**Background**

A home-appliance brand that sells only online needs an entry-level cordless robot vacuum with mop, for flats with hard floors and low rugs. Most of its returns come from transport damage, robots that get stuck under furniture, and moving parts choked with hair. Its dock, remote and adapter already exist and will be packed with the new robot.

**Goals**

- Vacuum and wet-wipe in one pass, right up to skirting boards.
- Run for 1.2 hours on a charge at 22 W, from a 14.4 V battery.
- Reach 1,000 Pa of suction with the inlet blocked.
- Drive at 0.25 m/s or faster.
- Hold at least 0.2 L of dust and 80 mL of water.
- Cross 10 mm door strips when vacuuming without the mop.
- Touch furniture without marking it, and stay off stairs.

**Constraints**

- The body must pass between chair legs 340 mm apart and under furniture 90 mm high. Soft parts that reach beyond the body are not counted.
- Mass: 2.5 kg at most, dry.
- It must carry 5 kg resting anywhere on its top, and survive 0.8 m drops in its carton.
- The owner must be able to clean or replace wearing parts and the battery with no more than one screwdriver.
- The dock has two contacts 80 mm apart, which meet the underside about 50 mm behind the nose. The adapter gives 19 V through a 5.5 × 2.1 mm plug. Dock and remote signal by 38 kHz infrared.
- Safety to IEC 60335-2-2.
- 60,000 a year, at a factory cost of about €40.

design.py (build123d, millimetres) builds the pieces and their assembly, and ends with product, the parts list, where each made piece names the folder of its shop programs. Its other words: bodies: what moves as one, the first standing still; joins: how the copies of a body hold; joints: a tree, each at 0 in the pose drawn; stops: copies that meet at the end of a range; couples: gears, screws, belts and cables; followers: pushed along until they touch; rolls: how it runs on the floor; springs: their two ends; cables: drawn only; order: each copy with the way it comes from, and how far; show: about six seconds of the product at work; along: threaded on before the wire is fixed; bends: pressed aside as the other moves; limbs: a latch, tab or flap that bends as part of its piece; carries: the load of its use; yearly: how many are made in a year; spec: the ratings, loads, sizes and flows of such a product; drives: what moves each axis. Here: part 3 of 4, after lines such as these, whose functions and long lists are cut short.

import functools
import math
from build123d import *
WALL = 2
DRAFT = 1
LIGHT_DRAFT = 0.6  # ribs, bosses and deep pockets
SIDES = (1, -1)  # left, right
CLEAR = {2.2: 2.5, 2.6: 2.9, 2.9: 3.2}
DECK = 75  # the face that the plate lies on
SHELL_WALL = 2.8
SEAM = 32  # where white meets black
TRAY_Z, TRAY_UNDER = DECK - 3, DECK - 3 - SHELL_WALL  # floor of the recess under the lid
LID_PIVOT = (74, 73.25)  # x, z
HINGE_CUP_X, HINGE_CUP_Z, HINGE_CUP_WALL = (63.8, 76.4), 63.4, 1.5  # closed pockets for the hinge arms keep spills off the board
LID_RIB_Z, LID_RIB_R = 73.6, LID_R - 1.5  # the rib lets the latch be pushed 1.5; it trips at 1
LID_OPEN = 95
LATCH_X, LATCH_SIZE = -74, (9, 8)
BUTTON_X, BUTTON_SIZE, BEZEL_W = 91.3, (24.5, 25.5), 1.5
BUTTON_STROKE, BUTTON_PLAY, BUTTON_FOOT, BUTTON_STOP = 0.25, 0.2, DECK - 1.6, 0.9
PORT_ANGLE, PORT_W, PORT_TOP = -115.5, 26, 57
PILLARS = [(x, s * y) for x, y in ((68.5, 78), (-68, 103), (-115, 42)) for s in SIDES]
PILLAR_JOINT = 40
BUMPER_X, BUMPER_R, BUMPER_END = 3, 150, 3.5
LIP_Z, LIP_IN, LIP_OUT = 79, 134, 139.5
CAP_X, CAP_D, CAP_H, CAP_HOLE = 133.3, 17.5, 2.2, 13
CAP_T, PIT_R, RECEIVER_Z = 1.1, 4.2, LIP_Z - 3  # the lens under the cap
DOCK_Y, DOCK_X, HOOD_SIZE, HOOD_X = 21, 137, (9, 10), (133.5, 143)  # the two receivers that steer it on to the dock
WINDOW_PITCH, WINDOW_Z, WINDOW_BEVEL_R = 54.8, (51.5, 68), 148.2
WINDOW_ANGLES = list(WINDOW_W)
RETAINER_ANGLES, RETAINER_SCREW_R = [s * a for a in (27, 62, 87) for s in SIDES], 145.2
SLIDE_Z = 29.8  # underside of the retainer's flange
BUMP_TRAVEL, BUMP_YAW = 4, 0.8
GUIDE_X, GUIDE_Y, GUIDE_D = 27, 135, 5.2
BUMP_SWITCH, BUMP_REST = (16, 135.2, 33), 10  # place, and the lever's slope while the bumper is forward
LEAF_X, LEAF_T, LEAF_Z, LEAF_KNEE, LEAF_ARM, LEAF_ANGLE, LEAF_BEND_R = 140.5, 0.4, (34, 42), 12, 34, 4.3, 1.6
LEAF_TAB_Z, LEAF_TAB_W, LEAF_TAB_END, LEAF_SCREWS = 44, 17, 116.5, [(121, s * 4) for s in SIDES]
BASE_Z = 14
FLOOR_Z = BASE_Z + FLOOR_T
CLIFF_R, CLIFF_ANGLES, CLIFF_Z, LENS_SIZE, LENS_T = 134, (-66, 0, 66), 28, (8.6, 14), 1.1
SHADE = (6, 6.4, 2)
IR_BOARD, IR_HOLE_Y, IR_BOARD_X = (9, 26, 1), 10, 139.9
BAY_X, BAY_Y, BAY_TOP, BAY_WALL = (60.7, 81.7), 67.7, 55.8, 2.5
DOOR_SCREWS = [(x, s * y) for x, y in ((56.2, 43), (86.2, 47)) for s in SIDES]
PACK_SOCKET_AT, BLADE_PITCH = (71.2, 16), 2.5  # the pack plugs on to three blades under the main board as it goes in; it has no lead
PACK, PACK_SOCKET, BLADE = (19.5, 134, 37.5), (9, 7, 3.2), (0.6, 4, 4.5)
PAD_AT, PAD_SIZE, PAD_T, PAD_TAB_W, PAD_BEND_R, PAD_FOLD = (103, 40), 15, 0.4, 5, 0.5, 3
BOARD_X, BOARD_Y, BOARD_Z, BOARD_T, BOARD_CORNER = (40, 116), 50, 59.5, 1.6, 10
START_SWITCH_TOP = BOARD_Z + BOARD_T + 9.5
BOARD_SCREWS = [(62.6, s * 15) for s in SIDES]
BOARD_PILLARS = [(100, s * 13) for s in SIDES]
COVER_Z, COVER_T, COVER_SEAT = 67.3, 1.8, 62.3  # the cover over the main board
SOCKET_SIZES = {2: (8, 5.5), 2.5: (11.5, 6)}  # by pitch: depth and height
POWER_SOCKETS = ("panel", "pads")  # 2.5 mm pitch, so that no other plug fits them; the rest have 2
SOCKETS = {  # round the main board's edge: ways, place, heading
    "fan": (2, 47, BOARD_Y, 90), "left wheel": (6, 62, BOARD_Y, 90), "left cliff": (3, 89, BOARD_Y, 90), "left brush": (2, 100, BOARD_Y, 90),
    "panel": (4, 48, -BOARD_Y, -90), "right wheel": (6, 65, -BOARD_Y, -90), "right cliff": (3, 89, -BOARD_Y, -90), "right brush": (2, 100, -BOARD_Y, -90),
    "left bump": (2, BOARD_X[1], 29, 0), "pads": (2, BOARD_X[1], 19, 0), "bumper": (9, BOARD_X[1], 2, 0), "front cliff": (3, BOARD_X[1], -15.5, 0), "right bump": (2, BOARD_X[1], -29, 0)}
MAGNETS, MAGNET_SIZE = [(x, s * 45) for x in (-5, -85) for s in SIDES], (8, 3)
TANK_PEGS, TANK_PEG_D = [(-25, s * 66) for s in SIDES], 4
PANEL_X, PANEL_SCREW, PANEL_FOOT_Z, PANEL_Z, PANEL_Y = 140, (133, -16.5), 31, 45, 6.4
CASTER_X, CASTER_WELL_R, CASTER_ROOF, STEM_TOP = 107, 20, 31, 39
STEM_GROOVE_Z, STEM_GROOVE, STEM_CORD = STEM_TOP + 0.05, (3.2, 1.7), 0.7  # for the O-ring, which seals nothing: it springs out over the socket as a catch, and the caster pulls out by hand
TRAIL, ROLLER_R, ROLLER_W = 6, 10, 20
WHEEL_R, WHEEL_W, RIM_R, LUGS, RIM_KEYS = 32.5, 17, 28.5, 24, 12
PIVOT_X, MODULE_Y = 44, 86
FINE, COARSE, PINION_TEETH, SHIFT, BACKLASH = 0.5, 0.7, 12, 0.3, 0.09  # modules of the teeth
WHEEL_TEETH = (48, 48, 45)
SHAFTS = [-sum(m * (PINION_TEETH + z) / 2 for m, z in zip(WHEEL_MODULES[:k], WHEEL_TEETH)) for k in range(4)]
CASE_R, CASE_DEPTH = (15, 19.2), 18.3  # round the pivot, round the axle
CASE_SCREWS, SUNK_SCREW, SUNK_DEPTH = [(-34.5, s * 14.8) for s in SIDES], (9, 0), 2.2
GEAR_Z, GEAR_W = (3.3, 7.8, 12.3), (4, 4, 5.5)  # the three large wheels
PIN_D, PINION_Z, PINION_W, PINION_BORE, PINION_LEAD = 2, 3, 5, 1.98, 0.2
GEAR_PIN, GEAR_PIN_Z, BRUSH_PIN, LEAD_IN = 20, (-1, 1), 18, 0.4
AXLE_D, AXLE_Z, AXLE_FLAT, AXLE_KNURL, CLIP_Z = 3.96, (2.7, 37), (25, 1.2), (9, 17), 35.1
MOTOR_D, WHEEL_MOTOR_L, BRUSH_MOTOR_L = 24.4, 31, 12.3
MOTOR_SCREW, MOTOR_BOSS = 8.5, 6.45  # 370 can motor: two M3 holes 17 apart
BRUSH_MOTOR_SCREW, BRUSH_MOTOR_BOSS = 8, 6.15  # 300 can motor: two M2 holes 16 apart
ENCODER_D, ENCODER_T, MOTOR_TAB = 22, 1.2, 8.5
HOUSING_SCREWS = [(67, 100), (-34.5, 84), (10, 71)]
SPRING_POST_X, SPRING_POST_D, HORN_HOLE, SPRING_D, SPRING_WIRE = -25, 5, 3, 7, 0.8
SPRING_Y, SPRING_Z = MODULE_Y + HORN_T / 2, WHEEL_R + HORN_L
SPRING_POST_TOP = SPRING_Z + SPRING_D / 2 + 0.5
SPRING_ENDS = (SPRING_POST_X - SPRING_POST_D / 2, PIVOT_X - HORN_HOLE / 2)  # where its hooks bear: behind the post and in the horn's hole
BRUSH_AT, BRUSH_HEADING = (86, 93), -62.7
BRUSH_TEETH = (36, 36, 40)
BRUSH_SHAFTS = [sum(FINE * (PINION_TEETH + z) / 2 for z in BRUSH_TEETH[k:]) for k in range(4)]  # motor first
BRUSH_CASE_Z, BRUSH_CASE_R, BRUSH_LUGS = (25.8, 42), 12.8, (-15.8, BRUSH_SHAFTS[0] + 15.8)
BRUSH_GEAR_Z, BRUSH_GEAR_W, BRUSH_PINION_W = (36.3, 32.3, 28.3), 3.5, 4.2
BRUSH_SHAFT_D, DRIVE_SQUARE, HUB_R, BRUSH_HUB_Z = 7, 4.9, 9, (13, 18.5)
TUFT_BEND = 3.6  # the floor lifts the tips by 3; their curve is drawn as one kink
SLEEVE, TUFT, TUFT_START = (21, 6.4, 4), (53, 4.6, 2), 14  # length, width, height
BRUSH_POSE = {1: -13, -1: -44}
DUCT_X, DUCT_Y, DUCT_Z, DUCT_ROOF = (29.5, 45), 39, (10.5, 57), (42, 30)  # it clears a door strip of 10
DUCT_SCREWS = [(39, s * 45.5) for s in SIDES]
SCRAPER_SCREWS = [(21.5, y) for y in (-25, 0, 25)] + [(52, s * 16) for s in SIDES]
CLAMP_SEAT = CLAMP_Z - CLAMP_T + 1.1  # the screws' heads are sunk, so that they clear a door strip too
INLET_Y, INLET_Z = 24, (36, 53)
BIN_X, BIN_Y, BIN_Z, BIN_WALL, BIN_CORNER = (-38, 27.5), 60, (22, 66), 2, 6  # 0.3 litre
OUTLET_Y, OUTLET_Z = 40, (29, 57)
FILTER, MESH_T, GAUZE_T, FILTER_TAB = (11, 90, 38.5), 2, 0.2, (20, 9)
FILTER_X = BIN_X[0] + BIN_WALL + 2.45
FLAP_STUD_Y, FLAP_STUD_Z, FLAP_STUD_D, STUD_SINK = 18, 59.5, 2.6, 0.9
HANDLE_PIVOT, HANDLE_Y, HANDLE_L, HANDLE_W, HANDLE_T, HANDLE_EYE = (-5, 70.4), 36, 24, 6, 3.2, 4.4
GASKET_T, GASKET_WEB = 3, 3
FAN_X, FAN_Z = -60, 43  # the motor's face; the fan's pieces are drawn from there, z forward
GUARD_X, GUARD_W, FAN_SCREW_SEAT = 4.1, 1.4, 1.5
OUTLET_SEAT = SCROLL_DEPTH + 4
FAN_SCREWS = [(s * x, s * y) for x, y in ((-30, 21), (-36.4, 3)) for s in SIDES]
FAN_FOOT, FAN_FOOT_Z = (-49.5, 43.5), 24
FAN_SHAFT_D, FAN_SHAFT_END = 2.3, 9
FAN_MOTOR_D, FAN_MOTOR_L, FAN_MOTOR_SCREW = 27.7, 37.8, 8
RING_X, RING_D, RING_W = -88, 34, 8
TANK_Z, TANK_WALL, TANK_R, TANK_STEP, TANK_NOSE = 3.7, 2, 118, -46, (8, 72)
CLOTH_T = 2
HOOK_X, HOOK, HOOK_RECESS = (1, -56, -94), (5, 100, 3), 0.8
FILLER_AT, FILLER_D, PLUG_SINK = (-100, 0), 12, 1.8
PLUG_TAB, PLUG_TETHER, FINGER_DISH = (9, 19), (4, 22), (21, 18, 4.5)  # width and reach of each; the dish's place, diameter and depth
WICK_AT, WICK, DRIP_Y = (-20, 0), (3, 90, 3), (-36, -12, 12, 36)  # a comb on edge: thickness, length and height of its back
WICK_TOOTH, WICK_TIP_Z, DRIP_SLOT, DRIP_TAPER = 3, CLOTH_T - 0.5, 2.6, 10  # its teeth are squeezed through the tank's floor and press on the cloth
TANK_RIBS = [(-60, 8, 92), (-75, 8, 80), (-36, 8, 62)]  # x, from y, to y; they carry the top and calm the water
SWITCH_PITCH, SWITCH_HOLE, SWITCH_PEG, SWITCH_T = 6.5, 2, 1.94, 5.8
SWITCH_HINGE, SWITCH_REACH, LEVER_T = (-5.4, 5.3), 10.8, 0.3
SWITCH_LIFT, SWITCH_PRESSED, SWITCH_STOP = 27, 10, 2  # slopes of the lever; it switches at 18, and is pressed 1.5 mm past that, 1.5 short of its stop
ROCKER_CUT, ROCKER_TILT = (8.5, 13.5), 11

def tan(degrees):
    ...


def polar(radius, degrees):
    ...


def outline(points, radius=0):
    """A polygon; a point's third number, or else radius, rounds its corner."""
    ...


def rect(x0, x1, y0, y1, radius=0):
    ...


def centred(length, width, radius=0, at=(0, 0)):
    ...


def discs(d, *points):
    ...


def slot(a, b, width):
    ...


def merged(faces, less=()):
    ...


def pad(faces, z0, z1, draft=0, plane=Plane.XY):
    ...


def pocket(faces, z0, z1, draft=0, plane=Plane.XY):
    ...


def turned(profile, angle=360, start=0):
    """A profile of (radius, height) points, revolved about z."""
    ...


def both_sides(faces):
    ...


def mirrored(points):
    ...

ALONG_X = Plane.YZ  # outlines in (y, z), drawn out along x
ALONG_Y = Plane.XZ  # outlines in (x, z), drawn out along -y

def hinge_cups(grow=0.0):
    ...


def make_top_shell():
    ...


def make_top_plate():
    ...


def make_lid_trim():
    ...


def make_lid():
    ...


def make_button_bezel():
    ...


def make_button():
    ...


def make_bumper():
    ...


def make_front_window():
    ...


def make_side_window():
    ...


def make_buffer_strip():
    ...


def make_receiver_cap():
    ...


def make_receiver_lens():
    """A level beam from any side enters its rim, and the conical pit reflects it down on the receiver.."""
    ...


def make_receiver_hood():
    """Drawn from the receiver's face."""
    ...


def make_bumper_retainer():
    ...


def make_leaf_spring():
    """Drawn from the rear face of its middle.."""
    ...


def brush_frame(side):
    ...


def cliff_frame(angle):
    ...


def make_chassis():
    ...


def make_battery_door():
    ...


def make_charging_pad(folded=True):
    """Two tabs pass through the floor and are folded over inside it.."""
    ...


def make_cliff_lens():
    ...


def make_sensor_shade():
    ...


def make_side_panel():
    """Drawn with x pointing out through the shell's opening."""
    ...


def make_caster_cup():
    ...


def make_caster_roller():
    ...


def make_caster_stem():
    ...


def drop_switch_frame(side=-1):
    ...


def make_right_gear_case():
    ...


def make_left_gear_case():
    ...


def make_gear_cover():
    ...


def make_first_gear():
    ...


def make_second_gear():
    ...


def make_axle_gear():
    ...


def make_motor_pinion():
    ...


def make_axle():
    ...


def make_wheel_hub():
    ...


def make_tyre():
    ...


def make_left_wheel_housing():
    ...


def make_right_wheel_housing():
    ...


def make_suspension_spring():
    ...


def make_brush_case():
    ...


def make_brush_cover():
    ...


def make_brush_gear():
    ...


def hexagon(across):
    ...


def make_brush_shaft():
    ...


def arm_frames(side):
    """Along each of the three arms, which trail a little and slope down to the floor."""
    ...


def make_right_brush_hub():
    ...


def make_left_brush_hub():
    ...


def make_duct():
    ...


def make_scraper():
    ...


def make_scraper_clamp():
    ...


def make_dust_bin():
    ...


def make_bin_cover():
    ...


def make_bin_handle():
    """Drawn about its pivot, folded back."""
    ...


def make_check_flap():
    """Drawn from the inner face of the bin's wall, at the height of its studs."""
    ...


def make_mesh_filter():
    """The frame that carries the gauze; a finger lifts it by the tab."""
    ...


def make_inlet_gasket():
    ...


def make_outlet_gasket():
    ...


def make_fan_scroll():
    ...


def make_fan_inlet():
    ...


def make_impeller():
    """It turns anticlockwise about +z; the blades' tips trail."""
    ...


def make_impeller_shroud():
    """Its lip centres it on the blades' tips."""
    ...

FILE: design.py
def make_motor_ring():
    bore, r, w = FAN_MOTOR_D / 2 - 0.35, RING_D / 2, RING_W / 2
    with BuildPart() as ring:
        add(turned([(bore, -w), (r - 1, -w), (r - 1, w), (bore, w)]))
    return ring.part


# Mop

def tank_outline(inset=0.0):
    x, y = TANK_NOSE
    with BuildSketch() as sketch:
        Circle(TANK_R - inset)
        add(rect(TANK_STEP - inset, 130, -130, 130), mode=Mode.SUBTRACT)
        add(rect(TANK_STEP - 10, x - inset, inset - y, y - inset))
        fillet([v for v in sketch.vertices() if abs(v.Y) > y + 1 or v.X > 0], 8 - inset)
        fillet([v for v in sketch.vertices() if abs(v.Y) < y + 1 and -60 < v.X < -20], 4 + inset)
    return sketch.face()


def make_tank_base():
    floor, top = TANK_Z + TANK_WALL, BASE_Z - TANK_WALL
    with BuildPart() as tub:
        pad(tank_outline(), top, TANK_Z, DRAFT)
        pocket(tank_outline(TANK_WALL), top, floor, DRAFT)
        pad(both_sides([rect(x - 0.75, x + 0.75, y0, y1) for x, y0, y1 in TANK_RIBS]), floor, top, DRAFT)
        pocket([centred(DRIP_SLOT, DRIP_SLOT, at=(WICK_AT[0], y)) for y in DRIP_Y], TANK_Z, floor, -DRIP_TAPER)
        pocket([centred(HOOK[0] + 0.6, HOOK[1] + 0.6, at=(x, 0)) for x in HOOK_X], TANK_Z, TANK_Z + HOOK_RECESS)
    return tub.part


def plug_outline(grow=0.0):
    """The plug's flange, with a pull tab toward +y and a tether toward -y."""
    return merged([*discs(FILLER_D + 5 + 2 * grow), slot((0, 0), (0, PLUG_TAB[1] - PLUG_TAB[0] / 2), PLUG_TAB[0] + 2 * grow), slot((0, 0), (0, -PLUG_TETHER[1]), PLUG_TETHER[0] + 2 * grow),
                   *discs(6 + 2 * grow, (0, -PLUG_TETHER[1]))])[0]


def make_tank_top():
    (x, y), (reach, dish_d, dish_depth) = FILLER_AT, FINGER_DISH
    under, magnet = BASE_Z - TANK_WALL, BASE_Z - MAGNET_SIZE[1]
    with BuildPart() as top:
        pad(tank_outline(), under, BASE_Z)
        pad(merged(tank_outline(TANK_WALL + 0.1), tank_outline(TANK_WALL + 1.2)), under, under - 1.5)  # tongue; the ridge that melts in the weld is left out
        pad(discs(MAGNET_SIZE[0] + 2.7, *MAGNETS), under, magnet - 1.2)
        pad(plug_outline(2).moved(Pos(x, y)), under, under - PLUG_SINK)
        pad(discs(dish_d + 3.2, (x, y + reach)), under, BASE_Z - dish_depth - 1.5)
        pad(discs(6, (x, y - PLUG_TETHER[1])), under, BASE_Z - PLUG_SINK - 4.2)
        pad(discs(FILLER_D + 2.8, FILLER_AT), under - PLUG_SINK, under - 3.5)
        pad(discs(TANK_PEG_D, *TANK_PEGS), BASE_Z, FLOOR_Z, 2)
        pad(centred(1.3, WICK[1] - 6, at=WICK_AT), under, TANK_Z + TANK_WALL + WICK[2] - 0.4, LIGHT_DRAFT)  # holds the wick down in its slots
        pocket(discs(MAGNET_SIZE[0] + 0.1, *MAGNETS), BASE_Z, magnet)
        pocket(plug_outline(0.5).moved(Pos(x, y)), BASE_Z, BASE_Z - PLUG_SINK)
        pocket(discs(dish_d, (x, y + reach)), BASE_Z, BASE_Z - dish_depth, DRAFT)  # a fingertip gets under the plug's tab here
        pocket(discs(3, (x, y - PLUG_TETHER[1])), BASE_Z, BASE_Z - PLUG_SINK - 3)
        pocket(discs(FILLER_D, FILLER_AT), BASE_Z, under - 3.5)
    return top.part


def make_tank_plug():
    r = FILLER_D / 2 + 0.2
    with BuildPart() as plug:
        pad(plug_outline(), 0, 1.5)
        add(turned([(r, 0), (r, -3.2), (r - 0.6, -4.2), (r - 1.4, -4.2), (r - 1.4, 0)]))
        pad(discs(3.3, (0, -PLUG_TETHER[1])), 0, -2.8)  # the tether's stud
        pocket(discs(1), 0, 1.5)  # pinhole for air
    return plug.part


def make_wick():
    """Drawn flat from the tank's floor, with x toward the cloth."""
    thick, length, height = WICK
    reach, half = TANK_Z + TANK_WALL - WICK_TIP_Z, WICK_TOOTH / 2
    teeth = [p for y in DRIP_Y for p in ((0, y - half), (reach, y - half), (reach, y + half), (0, y + half))]
    with BuildPart() as wick:
        pad(outline([(-height, -length / 2), (0, -length / 2), *teeth, (0, length / 2), (-height, length / 2)], 0.5), 0, thick)
    return wick.part


def make_mop_cloth():
    with BuildPart() as cloth:
        pad(tank_outline(0.5), 0, CLOTH_T)
    return cloth.part


# Boards, bare

def main_board_corners():
    (x0, x1), y, c = BOARD_X, BOARD_Y, BOARD_CORNER
    return [(x0, -y), (x1 - c, -y), (x1, c - y), (x1, y - c), (x1 - c, y), (x0, y)]


def make_main_board():
    with BuildPart() as board:
        pad(outline(main_board_corners()), 0, BOARD_T)
        pocket(discs(2.7, *BOARD_SCREWS, *BOARD_PILLARS), 0, BOARD_T)
    return board.part


def make_infrared_board():
    with BuildPart() as board:
        pad(centred(*IR_BOARD[:2]), 0, IR_BOARD[2])
        pocket(discs(CLEAR[2.2], *mirrored([(0, IR_HOLE_Y)])), 0, IR_BOARD[2])
    return board.part


def make_encoder_board():
    with BuildPart() as board:
        pad(discs(ENCODER_D), 0, ENCODER_T)
        pocket([*discs(4), *discs(1.8, *[(s * MOTOR_TAB, 0) for s in SIDES])], 0, ENCODER_T)
    return board.part


def make_board_cover():
    z0, z1, foot = COVER_Z, COVER_Z + COVER_T, BOARD_Z + BOARD_T
    legs = BOARD_SCREWS + BOARD_PILLARS
    with BuildPart() as cover:
        pad(outline(main_board_corners(), 3), z0, z1)
        pad(rect(BOARD_X[0], BOARD_X[0] + 1.6, 12 - BOARD_Y, BOARD_Y - 12), z0, foot + 0.3, DRAFT)
        pad(discs(8.4, *legs), z0, foot, DRAFT)
        pocket(discs(5.6, *legs), z1, COVER_SEAT, DRAFT)
        pocket(discs(CLEAR[2.6], *legs), foot, z1)
        pad(discs(10.6, (BUTTON_X, 0)), z1, z1 + 1.2)  # keeps drips from the button out of its hole
        pocket([*discs(8, (BUTTON_X, 0)), *hinge_cups(HINGE_CUP_WALL + 0.3)], z0, z1 + 1.2)
    return cover.part


# Bought parts

def screw(d, length, head_d, head_h, point):
    r = d / 2
    with BuildPart() as part:
        add(turned([(0, -length), (r * point[0], -length), (r, point[1] - length), (r, 0), (head_d / 2, 0), (head_d / 2, head_h * 0.55), (head_d * 0.33, head_h), (0, head_h)]))
        pocket(merged([centred(d, d / 4), centred(d / 4, d)]), head_h, head_h * 0.4)
    return part.part


def make_tapping_screw(d, length):
    return screw(d, length, round(1.9 * d, 1), 0.83 * d, (0.2, 0.8 * d))


def make_machine_screw(d, length):
    return screw(d, length, min(2 * d, 5.6), 0.82 * d, (0.75, 0.12 * d))


def make_ring(outer, bore, height):
    with BuildPart() as ring:
        pad(merged(discs(outer), discs(bore)), 0, height)
    return ring.part


def make_o_ring(bore, cord):
    with BuildPart() as ring:
        Torus((bore + cord) / 2, cord / 2)
    return ring.part


def make_pin(d, length):
    with BuildPart() as pin:
        Cylinder(d / 2, length, align=(Align.CENTER, Align.CENTER, Align.MIN))
        chamfer(pin.edges().filter_by(GeomType.CIRCLE), min(0.2, length / 4))
    return pin.part


def make_e_clip():
    with BuildPart() as clip:
        pad(merged(discs(7), [*discs(3.2), outline([(0, -1.35), (4, -1.5), (4, 1.5), (0, 1.35)])]), 0, 0.6)
    return clip.part


def make_motor(d, length, boss, shaft_d, screw_at, thread, tabs):
    """A can motor behind z = 0, with two tapped holes along y and two terminals along x."""
    r = d / 2
    with BuildPart() as can:
        add(turned([(0, boss[1]), (boss[0] / 2, boss[1]), (boss[0] / 2, 0), (r, 0, 0.8), (r, 2.5 - length), (r - 0.3, 2.5 - length), (r - 0.3, -length), (0, -length)]))
        pad([centred(0.4, 1.6, at=(s * MOTOR_TAB, 0)) for s in SIDES], -length, -length - tabs)
        pocket(discs(shaft_d + 0.04), boss[1], -length)
        pocket(discs(thread, *mirrored([(0, screw_at)])), 0, -3)
    return can.part


def make_motor_shaft(d, z0, z1):
    with BuildPart() as shaft:
        pad(discs(d), z0, z1)
    return shaft.part


def make_switch_case():
    """Subminiature detector switch 13 x 6 with its terminals, drawn between its mounting holes."""
    with BuildPart() as case:
        pad(rect(-6.4, 6.4, -1.5, 5, 0.4), 0, SWITCH_T)
        pad([centred(0.5, 3.6, at=(x, -3.2)) for x in (-5.08, 0, 5.08)], SWITCH_T / 2 - 0.6, SWITCH_T / 2 + 0.6)
        pocket(discs(SWITCH_HOLE, *[(s * SWITCH_PITCH / 2, 0) for s in SIDES]), 0, SWITCH_T)
        pocket(discs(1.3, SWITCH_HINGE), SWITCH_T / 2 - 1.7, SWITCH_T / 2 + 1.7)
    return case.part


def make_switch_lever():
    """Drawn from its hinge."""
    with BuildPart() as lever:
        pad(merged([*discs(1.2), rect(0, SWITCH_REACH, -LEVER_T / 2, LEVER_T / 2)]), -1.6, 1.6)
    return lever.part


def make_start_switch():
    with BuildPart() as case:
        pad(centred(6, 6), 0, 3.5)
        pad([centred(0.7, 9, at=(s * 2.25, 0)) for s in SIDES], 0, 0.3)  # terminals
        pocket(discs(3.6), 3.5, 2 - BUTTON_STROKE)
    return case.part


def make_rocker_housing():
    with BuildPart() as housing:
        pad(centred(10.5, 15, 0.6), 0, 1.5)
        pad(centred(*ROCKER_CUT), 0, -10.5)
        pad(both_sides(outline([(-2, 6.7), (2, 6.7), (2, 7.2), (-2, 7.2)])), -WALL, -WALL - 1.5)  # catches
        pad([centred(2.8, 0.8, at=(0, y)) for y in (0, 5)], -10.5, -16.5)
        pocket(centred(6.8, 11.2), 1.5, -4)
    return housing.part


def make_rocker():
    with BuildPart() as rocker:
        pad(outline([(-5.1, -1.5), (5.1, -1.5), (5, 2), (0, 1.1), (-5, 2)]), -3.35, 3.35, plane=ALONG_X)
    return rocker.part


def make_jack():
    with BuildPart() as jack:
        add(turned([(0, -13), (3.25, -13), (3.25, -8), (4, -8), (4, 0), (5, 0), (5, 2, 0.5), (2.85, 2), (2.85, -7), (1, -7), (1, 0), (0, 0)]))
    return jack.part


def make_jack_nut():
    with BuildPart() as nut:
        pad(merged(hexagon(13), discs(8)), 0, 4)
    return nut.part


def make_latch_case():
    with BuildPart() as case:
        pad(centred(*LATCH_SIZE), 0, -13)
        pad(centred(LATCH_SIZE[0] + 2, LATCH_SIZE[1] + 2), 0, 0.8)
        pad(both_sides(centred(4, 0.6, at=(0, LATCH_SIZE[1] / 2 + 0.2))), -SHELL_WALL, -SHELL_WALL - 1.5)  # catches
        pocket(discs(6.1), 0.8, -11.5)
    return case.part


def make_socket(ways, pitch):
    """Side-entry socket, drawn from the board's edge, facing +x."""
    half, (depth, height) = ways * pitch / 2 + (1.95 if pitch == 2 else 1.2), SOCKET_SIZES[pitch]
    with BuildPart() as socket:
        pad(rect(-depth, -0.5, -half, half), 0, height)
        pad(rect(-0.5, 2, 1 - half, half - 1), 0.6, height - 0.6)  # its plug, drawn in one with it
        pad(rect(-0.5, 1, -1, 1), height - 0.6, height)  # key
    return socket.part


def blade_outlines():
    return [centred(*BLADE[:2], at=(k * BLADE_PITCH, 0)) for k in (-1, 0, 1)]


def make_blade_header():
    """It hangs under the board."""
    with BuildPart() as header:
        pad(centred(PACK_SOCKET[0], 5), 0, -2.5)
        pad(blade_outlines(), -2.5, -2.5 - BLADE[2])
    return header.part


def make_sensor_socket():
    with BuildPart() as socket:
        pad(centred(2.9, 5), 0, -4.3)
    return socket.part


def make_receiver():
    with BuildPart() as receiver:
        pad(centred(6, 7, 0.5), 0, -4)
        pad([centred(0.4, 0.5, at=(0, y)) for y in (-2.54, 0, 2.54)], -4, -9)
    return receiver.part


def make_battery():
    """Four 18650 cells, two by two in a line, in shrink sleeve, with a socket on top and a ribbon to pull it off its blades."""
    thick, length, height = PACK
    with BuildPart() as pack:
        pad(centred(thick, height, 9, (0, height / 2)), -length / 2, length / 2, plane=ALONG_Y)
        pad(centred(*PACK_SOCKET[:2], 0.8, (0, PACK_SOCKET_AT[1])), height - 2, height + PACK_SOCKET[2])  # off centre, so that it goes in one way only
        ribbon_y, ribbon_x = PACK_SOCKET_AT[1], thick / 2 + 0.25
        pad(rect(ribbon_x - 0.35, ribbon_x, 0.3, 22), -ribbon_y - 3, 3 - ribbon_y, plane=ALONG_Y)
        pad(rect(4.2, ribbon_x, 0.3, 0.55), -ribbon_y - 30, 3 - ribbon_y, plane=ALONG_Y)  # its free end lies along the pack's round edge, over the door
        pocket([face.moved(Pos(0, PACK_SOCKET_AT[1])) for face in blade_outlines()], height + PACK_SOCKET[2], height - 1.8)
    return pack.part


def make_hepa_filter():
    depth, width, height = FILTER
    with BuildPart() as element:
        pad(centred(width, height, 1), 0, depth)
        with BuildSketch():
            with GridLocations(2.5, 1, 32, 1):
                Rectangle(1.9, height - 11)  # between the pleats
        extrude(amount=depth, mode=Mode.SUBTRACT)
    return element.part


def make_gauze():
    with BuildPart() as gauze:
        pad(centred(FILTER[1] - 5.4, FILTER[2] - 6), 0, GAUZE_T)
    return gauze.part


def make_hook_strip():
    """As it is squeezed between the tank and the cloth."""
    with BuildPart() as strip:
        pad(centred(*HOOK[:2]), CLOTH_T, TANK_Z + HOOK_RECESS)
    return strip.part


def make_tuft(bend=TUFT_BEND):
    length, width, height = TUFT
    root = SLEEVE[0] - TUFT_START + 0.5
    free = Plane(Pos(root, 0) * Rot(0, -bend, 0) * ALONG_X.location)
    x, z = polar(length - root, bend)
    with BuildPart() as tuft:
        pad(outline([(u, v + s * height / 2) for s in SIDES for u, v in [(0, 0), (root, 0), (root + x, z)][::s]]), -width / 2, width / 2, plane=ALONG_Y)
        pocket([centred(0.25, 0.6, at=(y, s * height / 2)) for y in (-1.15, 0, 1.15) for s in SIDES], 0.5, length, plane=free)  # strands
    return tuft.part


# Where things stand

def module_frame(side):
    return Location((PIVOT_X, side * MODULE_Y, WHEEL_R), (-90 * side, 0, 0))


def meshing(angle, teeth, other_teeth, toward):
    """How the next gear is turned so that its teeth fall between those of this one, which is turned by angle."""
    return toward + 180 - (0.5 - (toward - angle) * teeth / 360) % 1 * 360 / other_teeth


def wheel_train():
    angles = [0]
    for teeth in WHEEL_TEETH:
        angles.append(meshing(angles[-1], PINION_TEETH, teeth, 180))
    return [Pos(x, 0) * Rot(0, 0, a) for x, a in zip(SHAFTS, angles)]


def brush_train(side):
    angles = [BRUSH_POSE[side] - side * BRUSH_HEADING]
    for teeth in BRUSH_TEETH[::-1]:
        angles.insert(0, meshing(angles[0], teeth, PINION_TEETH, 0))
    return [brush_frame(side) * Pos(x, 0) * Rot(0, 0, a) for x, a in zip(BRUSH_SHAFTS, angles)]


def socket_frame(name):
    _, x, y, heading = SOCKETS[name]
    return Pos(x, y, BOARD_Z + BOARD_T) * Rot(0, 0, heading)


def socket_kind(name):
    return SOCKETS[name][0], 2.5 if name in POWER_SOCKETS else 2


def socket_frames(kind):
    return [socket_frame(name) for name in SOCKETS if socket_kind(name) == kind]


def at(points, z, frame=Location(), turn=Location()):
    return [frame * Pos(x, y, z) * turn for x, y in points]


def spot(frame, *point):
    return [round(v, 3) for v in (frame * Pos(*point)).position]


def way(frame, *vector):
    return [round(v, 4) for v in (frame * Pos(*vector)).position - frame.position]


FLIP = Rot(180, 0, 0)
BUMPER = Pos(BUMPER_X, 0)
PANEL = Rot(0, 0, PORT_ANGLE)
FAN = Plane((FAN_X, 0, FAN_Z), x_dir=(0, 1, 0), z_dir=(1, 0, 0)).location
CASTER = Pos(CASTER_X, 0)
MODULES = [module_frame(s) for s in SIDES]
TRAIN = wheel_train()
BRUSH_TRAINS = [brush_train(s) for s in SIDES]
BRUSH_MOTORS = [brush_frame(s) * Pos(BRUSH_SHAFTS[0], 0, BRUSH_CASE_Z[1] + WALL) * FLIP for s in SIDES]
ENCODER_Z = -WHEEL_MOTOR_L - 1 - ENCODER_T
DROP_SWITCHES = [MODULES[0] * drop_switch_frame(1) * FLIP, MODULES[1] * drop_switch_frame(-1) * Pos(0, 0, -SWITCH_T)]
BUMP_SWITCHES = [Pos(BUMP_SWITCH[0], s * BUMP_SWITCH[1], BUMP_SWITCH[2] + SWITCH_T / 2) * Rot(0, 0, 90) * Rot(0, 90 - 90 * s, 0) * Pos(0, 0, -SWITCH_T / 2) for s in SIDES]
LEVER = Pos(*SWITCH_HINGE, SWITCH_T / 2)

CLIFF_BOARDS = [cliff_frame(a) * Pos(0, 0, CLIFF_Z + LENS_T + IR_BOARD[2]) * FLIP for a in CLIFF_ANGLES]
WALL_BOARDS = [BUMPER * Rot(0, 0, a) * Pos(IR_BOARD_X - IR_BOARD[2], 0, sum(WINDOW_Z) / 2) * Rot(0, 90, 0) for a in WINDOW_ANGLES]
DOCK_RECEIVERS = [BUMPER * ALONG_X.location * Pos(s * DOCK_Y, sum(WINDOW_Z) / 2, DOCK_X) for s in SIDES]
TOP_RECEIVER = BUMPER * Pos(CAP_X, 0, RECEIVER_Z)
ROCKER, JACK = (PANEL * ALONG_X.location * Pos(y, PANEL_Z, PANEL_X) for y in (PANEL_Y, -PANEL_Y))
FILTERS = ALONG_X.location * Pos(0, BIN_Z[0] + BIN_WALL + FILTER[2] / 2, FILTER_X)
FLAP = Pos(BIN_X[1] - BIN_WALL - (BIN_Z[1] - FLAP_STUD_Z) * tan(LIGHT_DRAFT), 0, FLAP_STUD_Z) * Rot(0, LIGHT_DRAFT, 0)
FILTER_WALL = Pos(BIN_X[0] + BIN_WALL + (BIN_Z[1] - sum(OUTLET_Z) / 2) * tan(LIGHT_DRAFT), 0, sum(OUTLET_Z) / 2) * Rot(0, -LIGHT_DRAFT, 0) * ALONG_X.location
STRIKE_T = 0.6
LID_PUSH = -math.degrees((LID_RIB_Z - TRAY_Z) / (LID_PIVOT[0] + LID_RIB_R))

if __name__ == "__main__":
    screw_17, screw_22, screw_26, screw_29 = (make_tapping_screw(*size) for size in ((1.7, 10), (2.2, 6.5), (2.6, 8), (2.9, 9.5)))
    long_22, long_26, duct_screw = (make_tapping_screw(*size) for size in ((2.2, 8), (2.6, 10), (2.6, 12)))
    sockets, sensor_socket = {kind: make_socket(*kind) for kind in {socket_kind(name) for name in SOCKETS}}, make_sensor_socket()
    receiver, hood, hook_strip = make_receiver(), make_receiver_hood(), make_hook_strip()
    shade, outlet_gasket = make_sensor_shade(), make_outlet_gasket()
    motor_screw, brush_motor_screw, fan_motor_screw = (make_machine_screw(d, 4) for d in (3, 2, 2.5))
    side_window, lens, infrared_board, encoder_board = make_side_window(), make_cliff_lens(), make_infrared_board(), make_encoder_board()
    gear_cover, first_gear, second_gear, axle_gear, pinion = make_gear_cover(), make_first_gear(), make_second_gear(), make_axle_gear(), make_motor_pinion()
    axle, wheel_hub, tyre, spring, e_clip = make_axle(), make_wheel_hub(), make_tyre(), make_suspension_spring(), make_e_clip()
    brush_case, brush_cover, brush_gear, brush_shaft, tuft = make_brush_case(), make_brush_cover(), make_brush_gear(), make_brush_shaft(), make_tuft()
    wheel_motor, wheel_motor_shaft = make_motor(MOTOR_D, WHEEL_MOTOR_L, (MOTOR_BOSS, 1.7), 2, MOTOR_SCREW, 3, 3.5), make_motor_shaft(2, ENCODER_Z - 5, PINION_Z + PINION_W)
    brush_motor, brush_motor_shaft = make_motor(MOTOR_D, BRUSH_MOTOR_L, (BRUSH_MOTOR_BOSS, 1.2), 2, BRUSH_MOTOR_SCREW, 2, 2.5), make_motor_shaft(2, -BRUSH_MOTOR_L, PINION_Z + PINION_W)
    switch_case, switch_lever, contact = make_switch_case(), make_switch_lever(), make_charging_pad()
    bush, washer, magnet, encoder_magnet = make_ring(8, 4, 4), make_ring(9, 3.2, 0.8), make_pin(*MAGNET_SIZE), make_ring(12, 1.97, 2.5)
    gear_pin, brush_pin, handle_pin = (make_pin(PIN_D, length) for length in (GEAR_PIN, BRUSH_PIN, 10))
    assembly = Compound(children=[
        make_chassis(),  # Chassis-1
        make_top_shell(),  # Top shell-1
        make_top_plate(),  # Top plate-1
        make_lid_trim(),  # Lid trim-1
        make_lid(),  # Lid-1
        Pos(BUTTON_X, 0) * make_button_bezel(),  # Button bezel-1
        Pos(BUTTON_X, 0) * make_button(),  # Button-1
        Pos(LATCH_X, 0, TRAY_Z) * make_latch_case(),  # Latch case-1
        Pos(LATCH_X, 0, DECK - STRIKE_T - 11) * make_pin(6, 11),  # Latch plunger-1
        Pos(LATCH_X, 0, DECK - STRIKE_T) * make_pin(8, STRIKE_T),  # Latch strike-1
        *[p * screw_29 for p in at(PILLARS, PILLAR_JOINT - WALL, turn=FLIP)],  # Shell screw

        BUMPER * make_bumper(),  # Bumper-1
        BUMPER * make_bumper_retainer(),  # Bumper retainer-1
        BUMPER * make_buffer_strip(),  # Buffer strip-1
        BUMPER * make_front_window(),  # Front window-1
        *[BUMPER * Rot(0, 0, -s * WINDOW_PITCH) * side_window for s in SIDES],  # Side window
        *[p * infrared_board for p in WALL_BOARDS],  # Obstacle board
        *[p * screw_22 for b in WALL_BOARDS for p in at(mirrored([(0, IR_HOLE_Y)]), 0, b, FLIP)],  # Obstacle screw
        BUMPER * Pos(CAP_X, 0, LIP_Z) * make_receiver_cap(),  # Receiver cap-1
        BUMPER * Pos(CAP_X, 0, LIP_Z) * make_receiver_lens(),  # Receiver lens-1
        *[p * receiver for p in [TOP_RECEIVER, *DOCK_RECEIVERS]],  # Receiver
        *[p * hood for p in DOCK_RECEIVERS],  # Receiver hood
        *[p * screw_26 for p in at([polar(RETAINER_SCREW_R, a) for a in RETAINER_ANGLES], SLIDE_Z, BUMPER, FLIP)],  # Retainer screw
        *[p * washer for p in at(mirrored([(GUIDE_X, GUIDE_Y)]), SEAM + 0.25)],  # Guide washer
        *[p * screw_26 for p in at(mirrored([(GUIDE_X, GUIDE_Y)]), SEAM + 1.05)],  # Guide screw
        Pos(LEAF_X, 0) * make_leaf_spring(),  # Leaf spring-1
        *[p * screw_26 for p in at(LEAF_SCREWS, LEAF_TAB_Z + LEAF_T)],  # Leaf screw
        *[p * switch_case for p in BUMP_SWITCHES],  # Bump switch
        *[p * LEVER * Rot(0, 0, BUMP_REST) * switch_lever for p in BUMP_SWITCHES],  # Bump lever
        *[p * screw_17 for p in at(mirrored([(BUMP_SWITCH[0], BUMP_SWITCH[1] - SWITCH_PITCH / 2)]), BUMP_SWITCH[2] + SWITCH_T)],  # Bump switch screw

        MODULES[0] * make_left_gear_case(),  # Left gear case-1
        MODULES[1] * make_right_gear_case(),  # Right gear case-1
        *[m * gear_cover for m in MODULES],  # Gear cover
        *[p * screw_22 for m in MODULES for p in at(CASE_SCREWS, CASE_DEPTH + WALL, m) + at([SUNK_SCREW], CASE_DEPTH + WALL - SUNK_DEPTH, m)],  # Case screw
        *[m * wheel_motor for m in MODULES],  # Wheel motor
        *[m * wheel_motor_shaft for m in MODULES],  # Wheel motor shaft
        *[p * motor_screw for m in MODULES for p in at(mirrored([(0, MOTOR_SCREW)]), WALL, m)],  # Wheel motor screw
        *[m * Pos(0, 0, ENCODER_Z + ENCODER_T) * Rot(0, 0, 90 - 90 * s) * FLIP * encoder_board for s, m in zip(SIDES, MODULES)],  # Encoder board
        *[m * Pos(0, 0, ENCODER_Z - 4.8) * encoder_magnet for m in MODULES],  # Encoder magnet
        *[m * TRAIN[0] * Pos(0, 0, PINION_Z) * pinion for m in MODULES],  # Wheel pinion
        *[m * TRAIN[1] * Pos(0, 0, GEAR_Z[0]) * first_gear for m in MODULES],  # First gear
        *[m * TRAIN[2] * Pos(0, 0, GEAR_Z[1]) * second_gear for m in MODULES],  # Second gear
        *[m * Pos(x, 0, z) * gear_pin for m in MODULES for x, z in zip(SHAFTS[1:], GEAR_PIN_Z)],  # Gear pin
        *[m * TRAIN[3] * axle_gear for m in MODULES],  # Axle gear
        *[m * TRAIN[3] * axle for m in MODULES],  # Axle
        *[m * Pos(SHAFTS[3], 0, z) * bush for m in MODULES for z in (3, CASE_DEPTH)],  # Axle bush
        *[m * TRAIN[3] * wheel_hub for m in MODULES],  # Wheel hub
        *[m * TRAIN[3] * tyre for m in MODULES],  # Tyre
        *[m * TRAIN[3] * Pos(0, 0, CLIP_Z + 0.02) * e_clip for m in MODULES],  # Wheel clip
        *[p * switch_case for p in DROP_SWITCHES],  # Drop switch
        *[p * LEVER * Rot(0, 0, SWITCH_LIFT) * switch_lever for p in DROP_SWITCHES],  # Drop lever
        *[m * drop_switch_frame(s) * Pos(-SWITCH_PITCH / 2, 0, -SWITCH_T) * FLIP * screw_17 for s, m in zip(SIDES, MODULES)],  # Drop switch screw
        make_left_wheel_housing(),  # Left wheel housing-1
        make_right_wheel_housing(),  # Right wheel housing-1
        *[p * screw_26 for p in at(mirrored(HOUSING_SCREWS), WHEEL_R + WALL)],  # Housing screw
        *[p * spring for p in at(mirrored([(SPRING_ENDS[0], SPRING_Y)]), SPRING_Z, turn=Rot(0, 90, 0))],  # Suspension spring
        *[p * washer for p in at(mirrored([(SPRING_POST_X, SPRING_Y)]), SPRING_POST_TOP)],  # Spring washer
        *[p * screw_26 for p in at(mirrored([(SPRING_POST_X, SPRING_Y)]), SPRING_POST_TOP + 0.8)],  # Spring screw

        *[brush_frame(s) * brush_case for s in SIDES],  # Brush case
        *[brush_frame(s) * brush_cover for s in SIDES],  # Brush cover
        *[p * long_26 for s in SIDES for p in at([(x, 0) for x in BRUSH_LUGS], BRUSH_CASE_Z[1] + WALL, brush_frame(s))],  # Brush case screw
        *[m * brush_motor for m in BRUSH_MOTORS],  # Brush motor
        *[m * brush_motor_shaft for m in BRUSH_MOTORS],  # Brush motor shaft
        *[p * brush_motor_screw for m in BRUSH_MOTORS for p in at(mirrored([(0, BRUSH_MOTOR_SCREW)]), WALL, m)],  # Brush motor screw
        *[t[0] * Pos(0, 0, BRUSH_CASE_Z[1] + WALL - PINION_Z) * FLIP * pinion for t in BRUSH_TRAINS],  # Brush pinion
        *[t[1] * Pos(0, 0, BRUSH_GEAR_Z[0] + BRUSH_GEAR_W) * FLIP * brush_gear for t in BRUSH_TRAINS],  # Upper brush gear
        *[t[2] * Pos(0, 0, BRUSH_GEAR_Z[1] + BRUSH_GEAR_W) * FLIP * brush_gear for t in BRUSH_TRAINS],  # Lower brush gear
        *[brush_frame(s) * Pos(x, 0, BRUSH_CASE_Z[0] - 1) * brush_pin for s in SIDES for x in BRUSH_SHAFTS[1:3]],  # Brush pin
        *[t[3] * brush_shaft for t in BRUSH_TRAINS],  # Brush shaft
        BRUSH_TRAINS[0][3] * make_left_brush_hub(),  # Left brush hub-1
        BRUSH_TRAINS[1][3] * make_right_brush_hub(),  # Right brush hub-1
        *[t[3] * arm * Pos(TUFT_START, 0) * tuft for s, t in zip(SIDES, BRUSH_TRAINS) for arm in arm_frames(s)],  # Bristle tuft
        *[t[3] * Pos(0, 0, BRUSH_HUB_Z[0] + 1.4) * FLIP * long_22 for t in BRUSH_TRAINS],  # Brush screw

        CASTER * make_caster_cup(),  # Caster cup-1
        CASTER * make_caster_stem(),  # Caster stem-1
        CASTER * Pos(0, 0, STEM_GROOVE_Z + STEM_CORD / 2) * make_o_ring(STEM_GROOVE[0], STEM_CORD),  # Caster ring-1
        CASTER * Pos(-TRAIL, 0, ROLLER_R) * Rot(90, 0, 0) * make_caster_roller(),  # Caster roller-1
        CASTER * Pos(-TRAIL, 12, ROLLER_R) * Rot(90, 0, 0) * make_pin(PIN_D, 24),  # Caster pin-1

        make_duct(),  # Duct-1
        make_scraper(),  # Scraper-1
        make_scraper_clamp(),  # Scraper clamp-1
        *[p * screw_26 for p in at(SCRAPER_SCREWS, CLAMP_SEAT, turn=FLIP)],  # Scraper screw
        *[p * duct_screw for p in at(DUCT_SCREWS, CLAMP_SEAT, turn=FLIP)],  # Duct screw
        ALONG_X.location * Pos(0, sum(INLET_Z) / 2, DUCT_X[0] - GASKET_T) * make_inlet_gasket(),  # Inlet gasket-1
        FAN * Pos(0, 0, OUTLET_SEAT) * outlet_gasket,  # Outlet gasket-1
        FILTER_WALL * outlet_gasket,  # Filter gasket-1
        make_dust_bin(),  # Dust bin-1
        make_bin_cover(),  # Bin cover-1
        Pos(HANDLE_PIVOT[0], 0, HANDLE_PIVOT[1]) * make_bin_handle(),  # Bin handle-1
        *[Pos(HANDLE_PIVOT[0], s * (HANDLE_Y + 1) + 5, HANDLE_PIVOT[1]) * Rot(90, 0, 0) * handle_pin for s in SIDES],  # Handle pin
        FLAP * make_check_flap(),  # Check flap-1
        FILTERS * make_hepa_filter(),  # HEPA filter-1
        FILTERS * Pos(0, 0, FILTER[0] + 0.1) * make_mesh_filter(),  # Mesh filter-1
        FILTERS * Pos(0, 0, FILTER[0] + 0.1 + MESH_T) * make_gauze(),  # Filter gauze-1
        FAN * make_fan_scroll(),  # Fan scroll-1
        FAN * make_fan_inlet(),  # Fan inlet-1
        FAN * make_impeller(),  # Impeller-1
        FAN * make_impeller_shroud(),  # Impeller shroud-1
        FAN * Rot(0, 0, 90) * make_motor(FAN_MOTOR_D, FAN_MOTOR_L, (10, 2), FAN_SHAFT_D, FAN_MOTOR_SCREW, 2.5, 5),  # Fan motor-1
        FAN * make_motor_shaft(FAN_SHAFT_D, -FAN_MOTOR_L, FAN_SHAFT_END),  # Fan motor shaft-1
        *[p * fan_motor_screw for p in at([(s * FAN_MOTOR_SCREW, 0) for s in SIDES], FAN_SCREW_SEAT, FAN)],  # Fan motor screw
        *[p * screw_26 for p in at(FAN_SCREWS, 0, FAN, FLIP)],  # Scroll screw
        *[p * screw_26 for p in at(mirrored([FAN_FOOT]), FAN_FOOT_Z + WALL)],  # Fan screw
        FAN * Pos(0, 0, RING_X - FAN_X) * make_motor_ring(),  # Motor ring-1

        Pos(0, 0, BOARD_Z) * make_main_board(),  # Main board-1
        make_board_cover(),  # Board cover-1
        *[p * screw_26 for p in at(BOARD_SCREWS + BOARD_PILLARS, COVER_SEAT)],  # Board screw
        *[p * sockets[2, 2] for p in socket_frames((2, 2))],  # Two-way socket
        *[p * sockets[3, 2] for p in socket_frames((3, 2))],  # Three-way socket
        *[p * sockets[4, 2.5] for p in socket_frames((4, 2.5))],  # Four-way socket
        *[p * sockets[6, 2] for p in socket_frames((6, 2))],  # Six-way socket
        *[p * sockets[9, 2] for p in socket_frames((9, 2))],  # Nine-way socket
        *[p * sockets[2, 2.5] for p in socket_frames((2, 2.5))],  # Charging socket
        Pos(*PACK_SOCKET_AT, BOARD_Z) * make_blade_header(),  # Blade header-1
        *[p * sensor_socket for p in CLIFF_BOARDS + WALL_BOARDS],  # Sensor socket
        *[p * Pos(0, SHADE[2] / 2, IR_BOARD[2] + SHADE[1] / 2) * Rot(90, 0, 0) * shade for p in CLIFF_BOARDS + WALL_BOARDS],  # Sensor shade
        Pos(BUTTON_X, 0, BOARD_Z + BOARD_T) * make_start_switch(),  # Start switch-1
        Pos(BUTTON_X, 0, START_SWITCH_TOP - 7.5) * make_pin(3.5, 7.5),  # Start plunger-1
        *[cliff_frame(a) * Pos(0, 0, CLIFF_Z) * lens for a in CLIFF_ANGLES],  # Cliff lens
        *[p * infrared_board for p in CLIFF_BOARDS],  # Cliff board
        *[p * screw_22 for b in CLIFF_BOARDS for p in at(mirrored([(0, IR_HOLE_Y)]), 0, b, FLIP)],  # Cliff screw
        Pos(sum(BAY_X) / 2, 0, BASE_Z + WALL) * make_battery(),  # Battery-1
        make_battery_door(),  # Battery door-1
        *[p * screw_26 for p in at(DOOR_SCREWS, BASE_Z, turn=FLIP)],  # Door screw
        *[p * contact for p in at(mirrored([PAD_AT]), BASE_Z)],  # Charging pad
        PANEL * make_side_panel(),  # Side panel-1
        PANEL * Pos(*PANEL_SCREW, PANEL_FOOT_Z + WALL) * screw_26,  # Panel screw-1
        ROCKER * make_rocker_housing(),  # Power switch-1
        ROCKER * Pos(0, 0, 0.75) * Rot(ROCKER_TILT, 0, 0) * make_rocker(),  # Power rocker-1
        JACK * make_jack(),  # Charging jack-1
        JACK * Pos(0, 0, -WALL - 4) * Rot(0, 0, 90) * make_jack_nut(),  # Jack nut-1

        make_tank_base(),  # Tank base-1
        make_tank_top(),  # Tank top-1
        Pos(*FILLER_AT, BASE_Z - PLUG_SINK) * make_tank_plug(),  # Tank plug-1
        Pos(WICK_AT[0] - WICK[0] / 2, WICK_AT[1], TANK_Z + TANK_WALL) * Rot(0, 90, 0) * make_wick(),  # Wick-1
        make_mop_cloth(),  # Mop cloth-1
        *[Pos(x, 0) * hook_strip for x in HOOK_X],  # Hook strip
        *[p * magnet for p in at(MAGNETS, BASE_Z - MAGNET_SIZE[1])],  # Tank magnet
        *[p * magnet for p in at(MAGNETS, BASE_Z + 1)],  # Chassis magnet
    ])


def copies(name, *numbers):
    return [f"{name}-{n}" for n in numbers]


def count(name, how_many):
    return copies(name, *range(1, how_many + 1))


def share(name, each, k):
    """The copies that belong to side k, 1 for left and 2 for right."""
    return copies(name, *range((k - 1) * each + 1, k * each + 1))


def made(name, material, finish, folder=None, **more):
    return {name: {"folder": folder or name.lower().replace(" ", "_"), "material": material, "finish": finish, **more}}


def bought(name, what, material, finish, grams, **more):
    return {name: {"bought": what, "material": material, "finish": finish, "grams": grams, **more}}


def standard(size, *names):
    return {name: {"bought": size} for name in names}


def motor(name, what, grams, screw_at, thread, pitch):
    holes = [{"male": False, "d": thread, "pitch": pitch, "from": [0, s * screw_at, 0], "to": [0, s * screw_at, -3]} for s in SIDES]
    return bought(name, what, "steel", "zinc steel", grams, threads=holes) | bought(name + " shaft", what, "steel", "steel", round(grams / 55, 1))


def microswitch(name):
    what = "lever detector switch with wiping contact, case 12.8 x 6.5 x 5.8, holes 6.5 apart, 4.5 travel, switches at 1.5 +-0.5, 0.4 N, 30 V 0.1 A"
    return bought(name + " switch", what, "pbt", "black plastic", 0.5) | bought(name + " lever", what, "stainless steel 301", "stainless steel", 0.1)


def hinge(name, on, place, axis, **more):
    return {"name": name, "type": "hinge", "on": on, "moves": name, "at": list(place), "axis": list(axis), **more}


def slide(name, on, place, axis, travel, **more):
    return {"name": name, "type": "slide", "on": on, "moves": name, "at": list(place), "axis": list(axis), "range": travel, **more}


def put(names, source=None, travel=30):
    names = [names] if isinstance(names, str) else names
    return {"put": names, "from": list(source), "travel": travel} if source else {"put": names}


def group(name, *steps):
    return {"group": name, "steps": list(steps)}


WHITE, BLACK, GREY, DARK = "#f4f4f4 plastic", "#1c1c1c plastic", "#8c8c8c plastic", "#2a2a2a plastic"
UP, DOWN, FORE, AFT, LEFT = (0, 0, 1), (0, 0, -1), (1, 0, 0), (-1, 0, 0), (0, 1, 0)
WINDOWS = ["Side window-1", "Front window-1", "Side window-2"]
SOCKET_NAMES = {(2, 2): "Two-way socket", (3, 2): "Three-way socket", (4, 2.5): "Four-way socket", (6, 2): "Six-way socket", (9, 2): "Nine-way socket", (2, 2.5): "Charging socket"}
BOARD_SOCKETS = [copy for kind, name in SOCKET_NAMES.items() for copy in count(name, len(socket_frames(kind)))]
SENSORS = list(zip(count("Cliff board", 3) + count("Obstacle board", 3), count("Sensor socket", 6), count("Sensor shade", 6)))
HANDS = [(1, 1, "left", "Left"), (2, -1, "right", "Right")]

pieces = (
    made("Chassis", "PC-ABS V0", BLACK) | made("Top shell", "ABS", WHITE) | made("Top plate", "ABS", WHITE) | made("Lid", "ABS", WHITE)
    | made("Lid trim", "ABS", "#c4c6c8 paint") | made("Button bezel", "ABS", "chrome") | made("Button", "PC", "#e6e6e8 plastic")
    | made("Bumper", "ABS", WHITE) | made("Bumper retainer", "ABS", BLACK) | made("Buffer strip", "TPE", "black rubber")
    | made("Front window", "PC", DARK) | made("Side window", "PC", DARK) | made("Receiver cap", "PC", WHITE) | made("Leaf spring", "stainless spring steel 301", "stainless steel", flexible=True)
    | made("Receiver lens", "PC", WHITE) | made("Receiver hood", "ABS", BLACK)  # the lens is tinted white and passes infrared
    | made("Left gear case", "PBT-GF30", BLACK) | made("Right gear case", "PBT-GF30", BLACK) | made("Gear cover", "PBT-GF30", BLACK)
    | made("Wheel pinion", "brass C360", "brass", "motor_pinion") | made("Brush pinion", "brass C360", "brass", "motor_pinion")
    | made("First gear", "acetal (POM)", WHITE) | made("Second gear", "PA6", "#e8e0c8 plastic") | made("Axle gear", "acetal (POM)", WHITE)
    | made("Axle", "stainless steel 304", "stainless steel") | made("Wheel hub", "PBT-GF30", BLACK) | made("Tyre", "TPE", "#5a5a5a rubber")
    | made("Left wheel housing", "PC-ABS V0", BLACK) | made("Right wheel housing", "PC-ABS V0", BLACK) | made("Suspension spring", "spring steel", "steel")
    | made("Brush case", "PBT-GF30", BLACK) | made("Brush cover", "PBT-GF30", BLACK) | made("Brush shaft", "PA6", "#e8e0c8 plastic")
    | made("Upper brush gear", "acetal (POM)", WHITE, "brush_gear") | made("Lower brush gear", "acetal (POM)", WHITE, "brush_gear")
    | made("Left brush hub", "TPU", BLACK) | made("Right brush hub", "TPU", BLACK)
    | made("Caster cup", "acetal (POM)", BLACK) | made("Caster roller", "PA6", DARK) | made("Caster stem", "stainless steel 304", "stainless steel")
    | made("Duct", "ABS", BLACK) | made("Scraper", "TPE", "black rubber") | made("Scraper clamp", "ABS", GREY)
    | made("Inlet gasket", "foam", "black foam") | made("Outlet gasket", "foam", "black foam")
    | made("Filter gasket", "foam", "black foam", "outlet_gasket") | made("Sensor shade", "foam", "black foam")
    | made("Dust bin", "PC", "clear") | made("Bin cover", "ABS", DARK) | made("Bin handle", "ABS", GREY)
    | made("Check flap", "silicone", "grey rubber") | made("Mesh filter", "PP", WHITE)
    | made("Fan scroll", "PC-ABS V0", BLACK) | made("Fan inlet", "PC-ABS V0", BLACK) | made("Impeller", "PC-ABS", GREY) | made("Impeller shroud", "PC-ABS", GREY)
    | made("Motor ring", "rubber NR", "black rubber") | made("Main board", "FR4", "green") | made("Encoder board", "FR4", "green")
    | made("Cliff board", "FR4", "green", "infrared_board") | made("Obstacle board", "FR4", "green", "infrared_board") | made("Cliff lens", "PC", "clear")
    | made("Battery door", "PC-ABS V0", BLACK) | made("Charging pad", "brass C260", "nickel", set=True) | made("Side panel", "ABS", "#0c0c0c plastic")
    | made("Tank base", "ABS", DARK) | made("Tank top", "ABS", DARK) | made("Tank plug", "silicone", "grey rubber")
    | made("Wick", "felt", "white felt") | made("Mop cloth", "felt", "grey felt")
    | motor("Wheel motor", "brushed DC motor 370, 12 V 3 W, 5400 rpm, stall 1.2 A, with rear shaft", 52, MOTOR_SCREW, 3, 0.5)
    | motor("Brush motor", "brushed DC motor 300, 12 V 0.7 W, 4500 rpm, stall 0.35 A", 22, BRUSH_MOTOR_SCREW, 2, 0.4)
    | motor("Fan motor", "brushed DC motor 385, 14.4 V 12 W, 17500 rpm, with knurled shaft", 75, FAN_MOTOR_SCREW, 2.5, 0.45)
    | microswitch("Bump") | microswitch("Drop")
    | bought("Start switch", "click switch with a long stem, 6 mm square, surface mount, 5 N, 12 V 50 mA", "pa66", "black plastic", 0.3)
    | bought("Start plunger", "click switch with a long stem, 6 mm square, surface mount, 5 N, 12 V 50 mA", "pa66", "black plastic", 0.1)
    | bought("Power switch", "snap-in miniature on-off switch with rocker, 1-pole, 30 V 3 A", "pa66", "black plastic", 1.4)
    | bought("Power rocker", "snap-in miniature on-off switch with rocker, 1-pole, 30 V 3 A", "pa66", "black plastic", 0.5)
    | bought("Latch case", "miniature magnetic push latch 9 x 8 x 13, 4 mm travel, holds 3 N, with strike", "acetal", "black plastic", 1)
    | bought("Latch plunger", "miniature magnetic push latch 9 x 8 x 13, 4 mm travel, holds 3 N, with strike", "acetal", "black plastic", 0.8)
    | bought("Latch strike", "self-adhesive steel strike disc 8 x 0.6", "steel", "zinc steel", 0.25)
    | bought("Charging jack", "DC panel socket 5.5 x 2.1, M8, 24 V 2 A", "pa66", "black plastic", 2, threads=[{"male": True, "d": 8, "pitch": 1, "from": [0, 0, 0], "to": [0, 0, -8]}])
    | bought("Battery", "lithium-ion pack 4S 18650, 14.4 V 2000 mAh, with protection board, thermistor, fuse, keyed 3-way blade socket and 6 mm pull ribbon", "steel", "blue plastic", 190)
    | {name: {"bought": f"keyed wire-to-board socket with plug, {pitch} mm pitch, {ways} ways, {2 if pitch == 2 else 3} A", "material": "pa66", "finish": "white plastic", "grams": round(0.15 + 0.06 * ways * pitch, 2)}
       for (ways, pitch), name in SOCKET_NAMES.items()}
    | bought("Blade header", "battery blade connector for a board, 2.5 mm pitch, 3 ways, 5 A", "brass", "black plastic", 0.5)
    | bought("Filter gauze", "woven polypropylene filter mesh, 0.25 openings, 85 x 32", "PP mesh", WHITE, 0.2)
    | bought("Hook strip", "self-adhesive hook tape on soft foam, 2 kPa, 5 x 100 x 3", "foam", "black foam", 0.25)
    | bought("Sensor socket", "keyed wire-to-board socket with plug, 1 mm pitch, 3 ways, 1 A", "pa66", "white plastic", 0.08) | made("Board cover", "PC", "translucent white plastic")
    | bought("Receiver", "infrared receiver module 38 kHz, 5 V 1 mA", "epoxy", "black plastic", 0.4)
    | bought("Encoder magnet", "bonded ferrite encoder disc 12 x 2 x 2.5, 8 poles", "ferrite", "black", 1)
    | bought("HEPA filter", "pleated HEPA filter element 90 x 38.5 x 11", "paper", "white", 9)
    | bought("Bristle tuft", "tuft of nylon bristles 0.2, 53 long", "PA6", BLACK, 0.35, flexible=True)
    | bought("Axle bush", "sintered bronze bush 4 x 8 x 4", "sintered bronze SINT-A50, oil-soaked", "bronze, brass-coloured", 1)
    | bought("Guide washer", "large washer ISO7093 M3, 9 x 0.8", "steel", "zinc steel", 0.35)
    | bought("Spring washer", "large washer ISO7093 M3, 9 x 0.8", "steel", "zinc steel", 0.35)
    | standard("TAPPING 2.9x9.5", "Shell screw") | standard("TAPPING 2.6x10", "Brush case screw") | standard("TAPPING 2.6x12", "Duct screw")
    | standard("TAPPING 2.6x8", "Board screw", "Retainer screw", "Guide screw", "Leaf screw", "Housing screw", "Spring screw", "Scroll screw", "Fan screw", "Door screw", "Panel screw", "Scraper screw")
    | standard("TAPPING 2.2x6.5", "Obstacle screw", "Case screw", "Cliff screw") | standard("TAPPING 2.2x8", "Brush screw") | standard("TAPPING 1.7x10", "Bump switch screw", "Drop switch screw")
    # the motors' screws carry a locking patch; the 2.2 and 2.6 tapping screws are bought with the same cross recess
    | standard("ISO7045 M3x4", "Wheel motor screw") | standard("ISO7045 M2x4", "Brush motor screw") | standard("ISO7045 M2.5x4", "Fan motor screw") | standard("ISO4035 M8x1", "Jack nut")
    | standard("ISO2338 2x20", "Gear pin") | standard("ISO2338 2x18", "Brush pin")
    | bought("Caster pin", "knurled pin 2 x 24", "stainless steel", "stainless steel", 0.6) | bought("Handle pin", "knurled pin 2 x 10", "stainless steel", "stainless steel", 0.25)
    | standard("DIN6799 3.2", "Wheel clip") | standard("ORING 3.2x0.7", "Caster ring") | standard("MAGNET 8x3", "Tank magnet", "Chassis magnet"))

bodies = {
    "frame": ["Chassis-1"],
    "bumper": ["Bumper-1", "Bumper retainer-1", "Buffer strip-1", "Receiver cap-1", "Receiver lens-1", *count("Receiver", 3), *count("Receiver hood", 2), *WINDOWS,
               *count("Obstacle board", 3), *copies("Sensor socket", 4, 5, 6), *copies("Sensor shade", 4, 5, 6),
               *count("Obstacle screw", 6), *count("Retainer screw", 6)],
    "lid": ["Lid-1", "Latch strike-1"], "latch": ["Latch plunger-1"], "button": ["Button-1"], "start plunger": ["Start plunger-1"], "rocker": ["Power rocker-1"],
    "caster": ["Caster cup-1", "Caster stem-1", "Caster ring-1", "Caster pin-1"], "roller": ["Caster roller-1"],
    "bin": ["Dust bin-1", "Bin cover-1", "Check flap-1", "Filter gasket-1", "HEPA filter-1", "Mesh filter-1", "Filter gauze-1", *count("Handle pin", 2)], "handle": ["Bin handle-1"],
    "fan": ["Fan motor shaft-1", "Impeller-1", "Impeller shroud-1"],
    "mop": ["Tank base-1", "Tank top-1", "Tank plug-1", "Wick-1", "Mop cloth-1", *count("Hook strip", 3), *count("Tank magnet", 4)]}

joints = [
    {"name": "bumper", "type": "turn-slide", "on": "frame", "moves": "bumper", "at": [GUIDE_X, 0, SEAM - 1], "axis": list(AFT), "about": list(UP),
     "range": {"slide": [0, BUMP_TRAVEL], "turn": [-BUMP_YAW, BUMP_YAW]}, "after": {"bumper.slide": BUMP_TRAVEL / 2}},
    hinge("lid", "frame", (LID_PIVOT[0], 0, LID_PIVOT[1]), LEFT, range=[LID_PUSH, LID_OPEN], holds_by="hand"),  # shut, the latch's magnet holds its strike
    slide("latch", "frame", (LATCH_X, 0, TRAY_Z), UP, [-2.9, 4]),
    slide("button", "frame", (BUTTON_X, 0, DECK), DOWN, [-BUTTON_PLAY, BUTTON_STROKE], holds_by="hand"),  # it rests on the switch, whose spring lifts it
    slide("start plunger", "frame", (BUTTON_X, 0, BOARD_Z + 4), DOWN, [0, BUTTON_STROKE]),
    hinge("rocker", "frame", spot(ROCKER, 0, 0, 0.75), way(ROCKER, -1, 0, 0), range=[0, 2 * ROCKER_TILT], holds_by=["Power switch-1", "Power rocker-1"]),
    hinge("caster", "frame", (CASTER_X, 0, CASTER_ROOF), UP),
    hinge("roller", "caster", (CASTER_X - TRAIL, 0, ROLLER_R), LEFT),
    slide("bin", "frame", (HANDLE_PIVOT[0], 0, FAN_Z), UP, [0, 60], comes_out=True, holds_by="hand", after={"lid": LID_OPEN}),
    hinge("handle", "bin", (HANDLE_PIVOT[0], 0, HANDLE_PIVOT[1]), LEFT, range=[0, 180], holds_by="hand", after={"lid": LID_OPEN}),
    hinge("fan", "frame", (FAN_X, 0, FAN_Z), FORE),
    slide("mop", "frame", (MAGNETS[0][0], 0, BASE_Z), DOWN, [0, 20], comes_out=True, lifted=True, holds_by=["Tank magnet-1", "Chassis magnet-1"])]
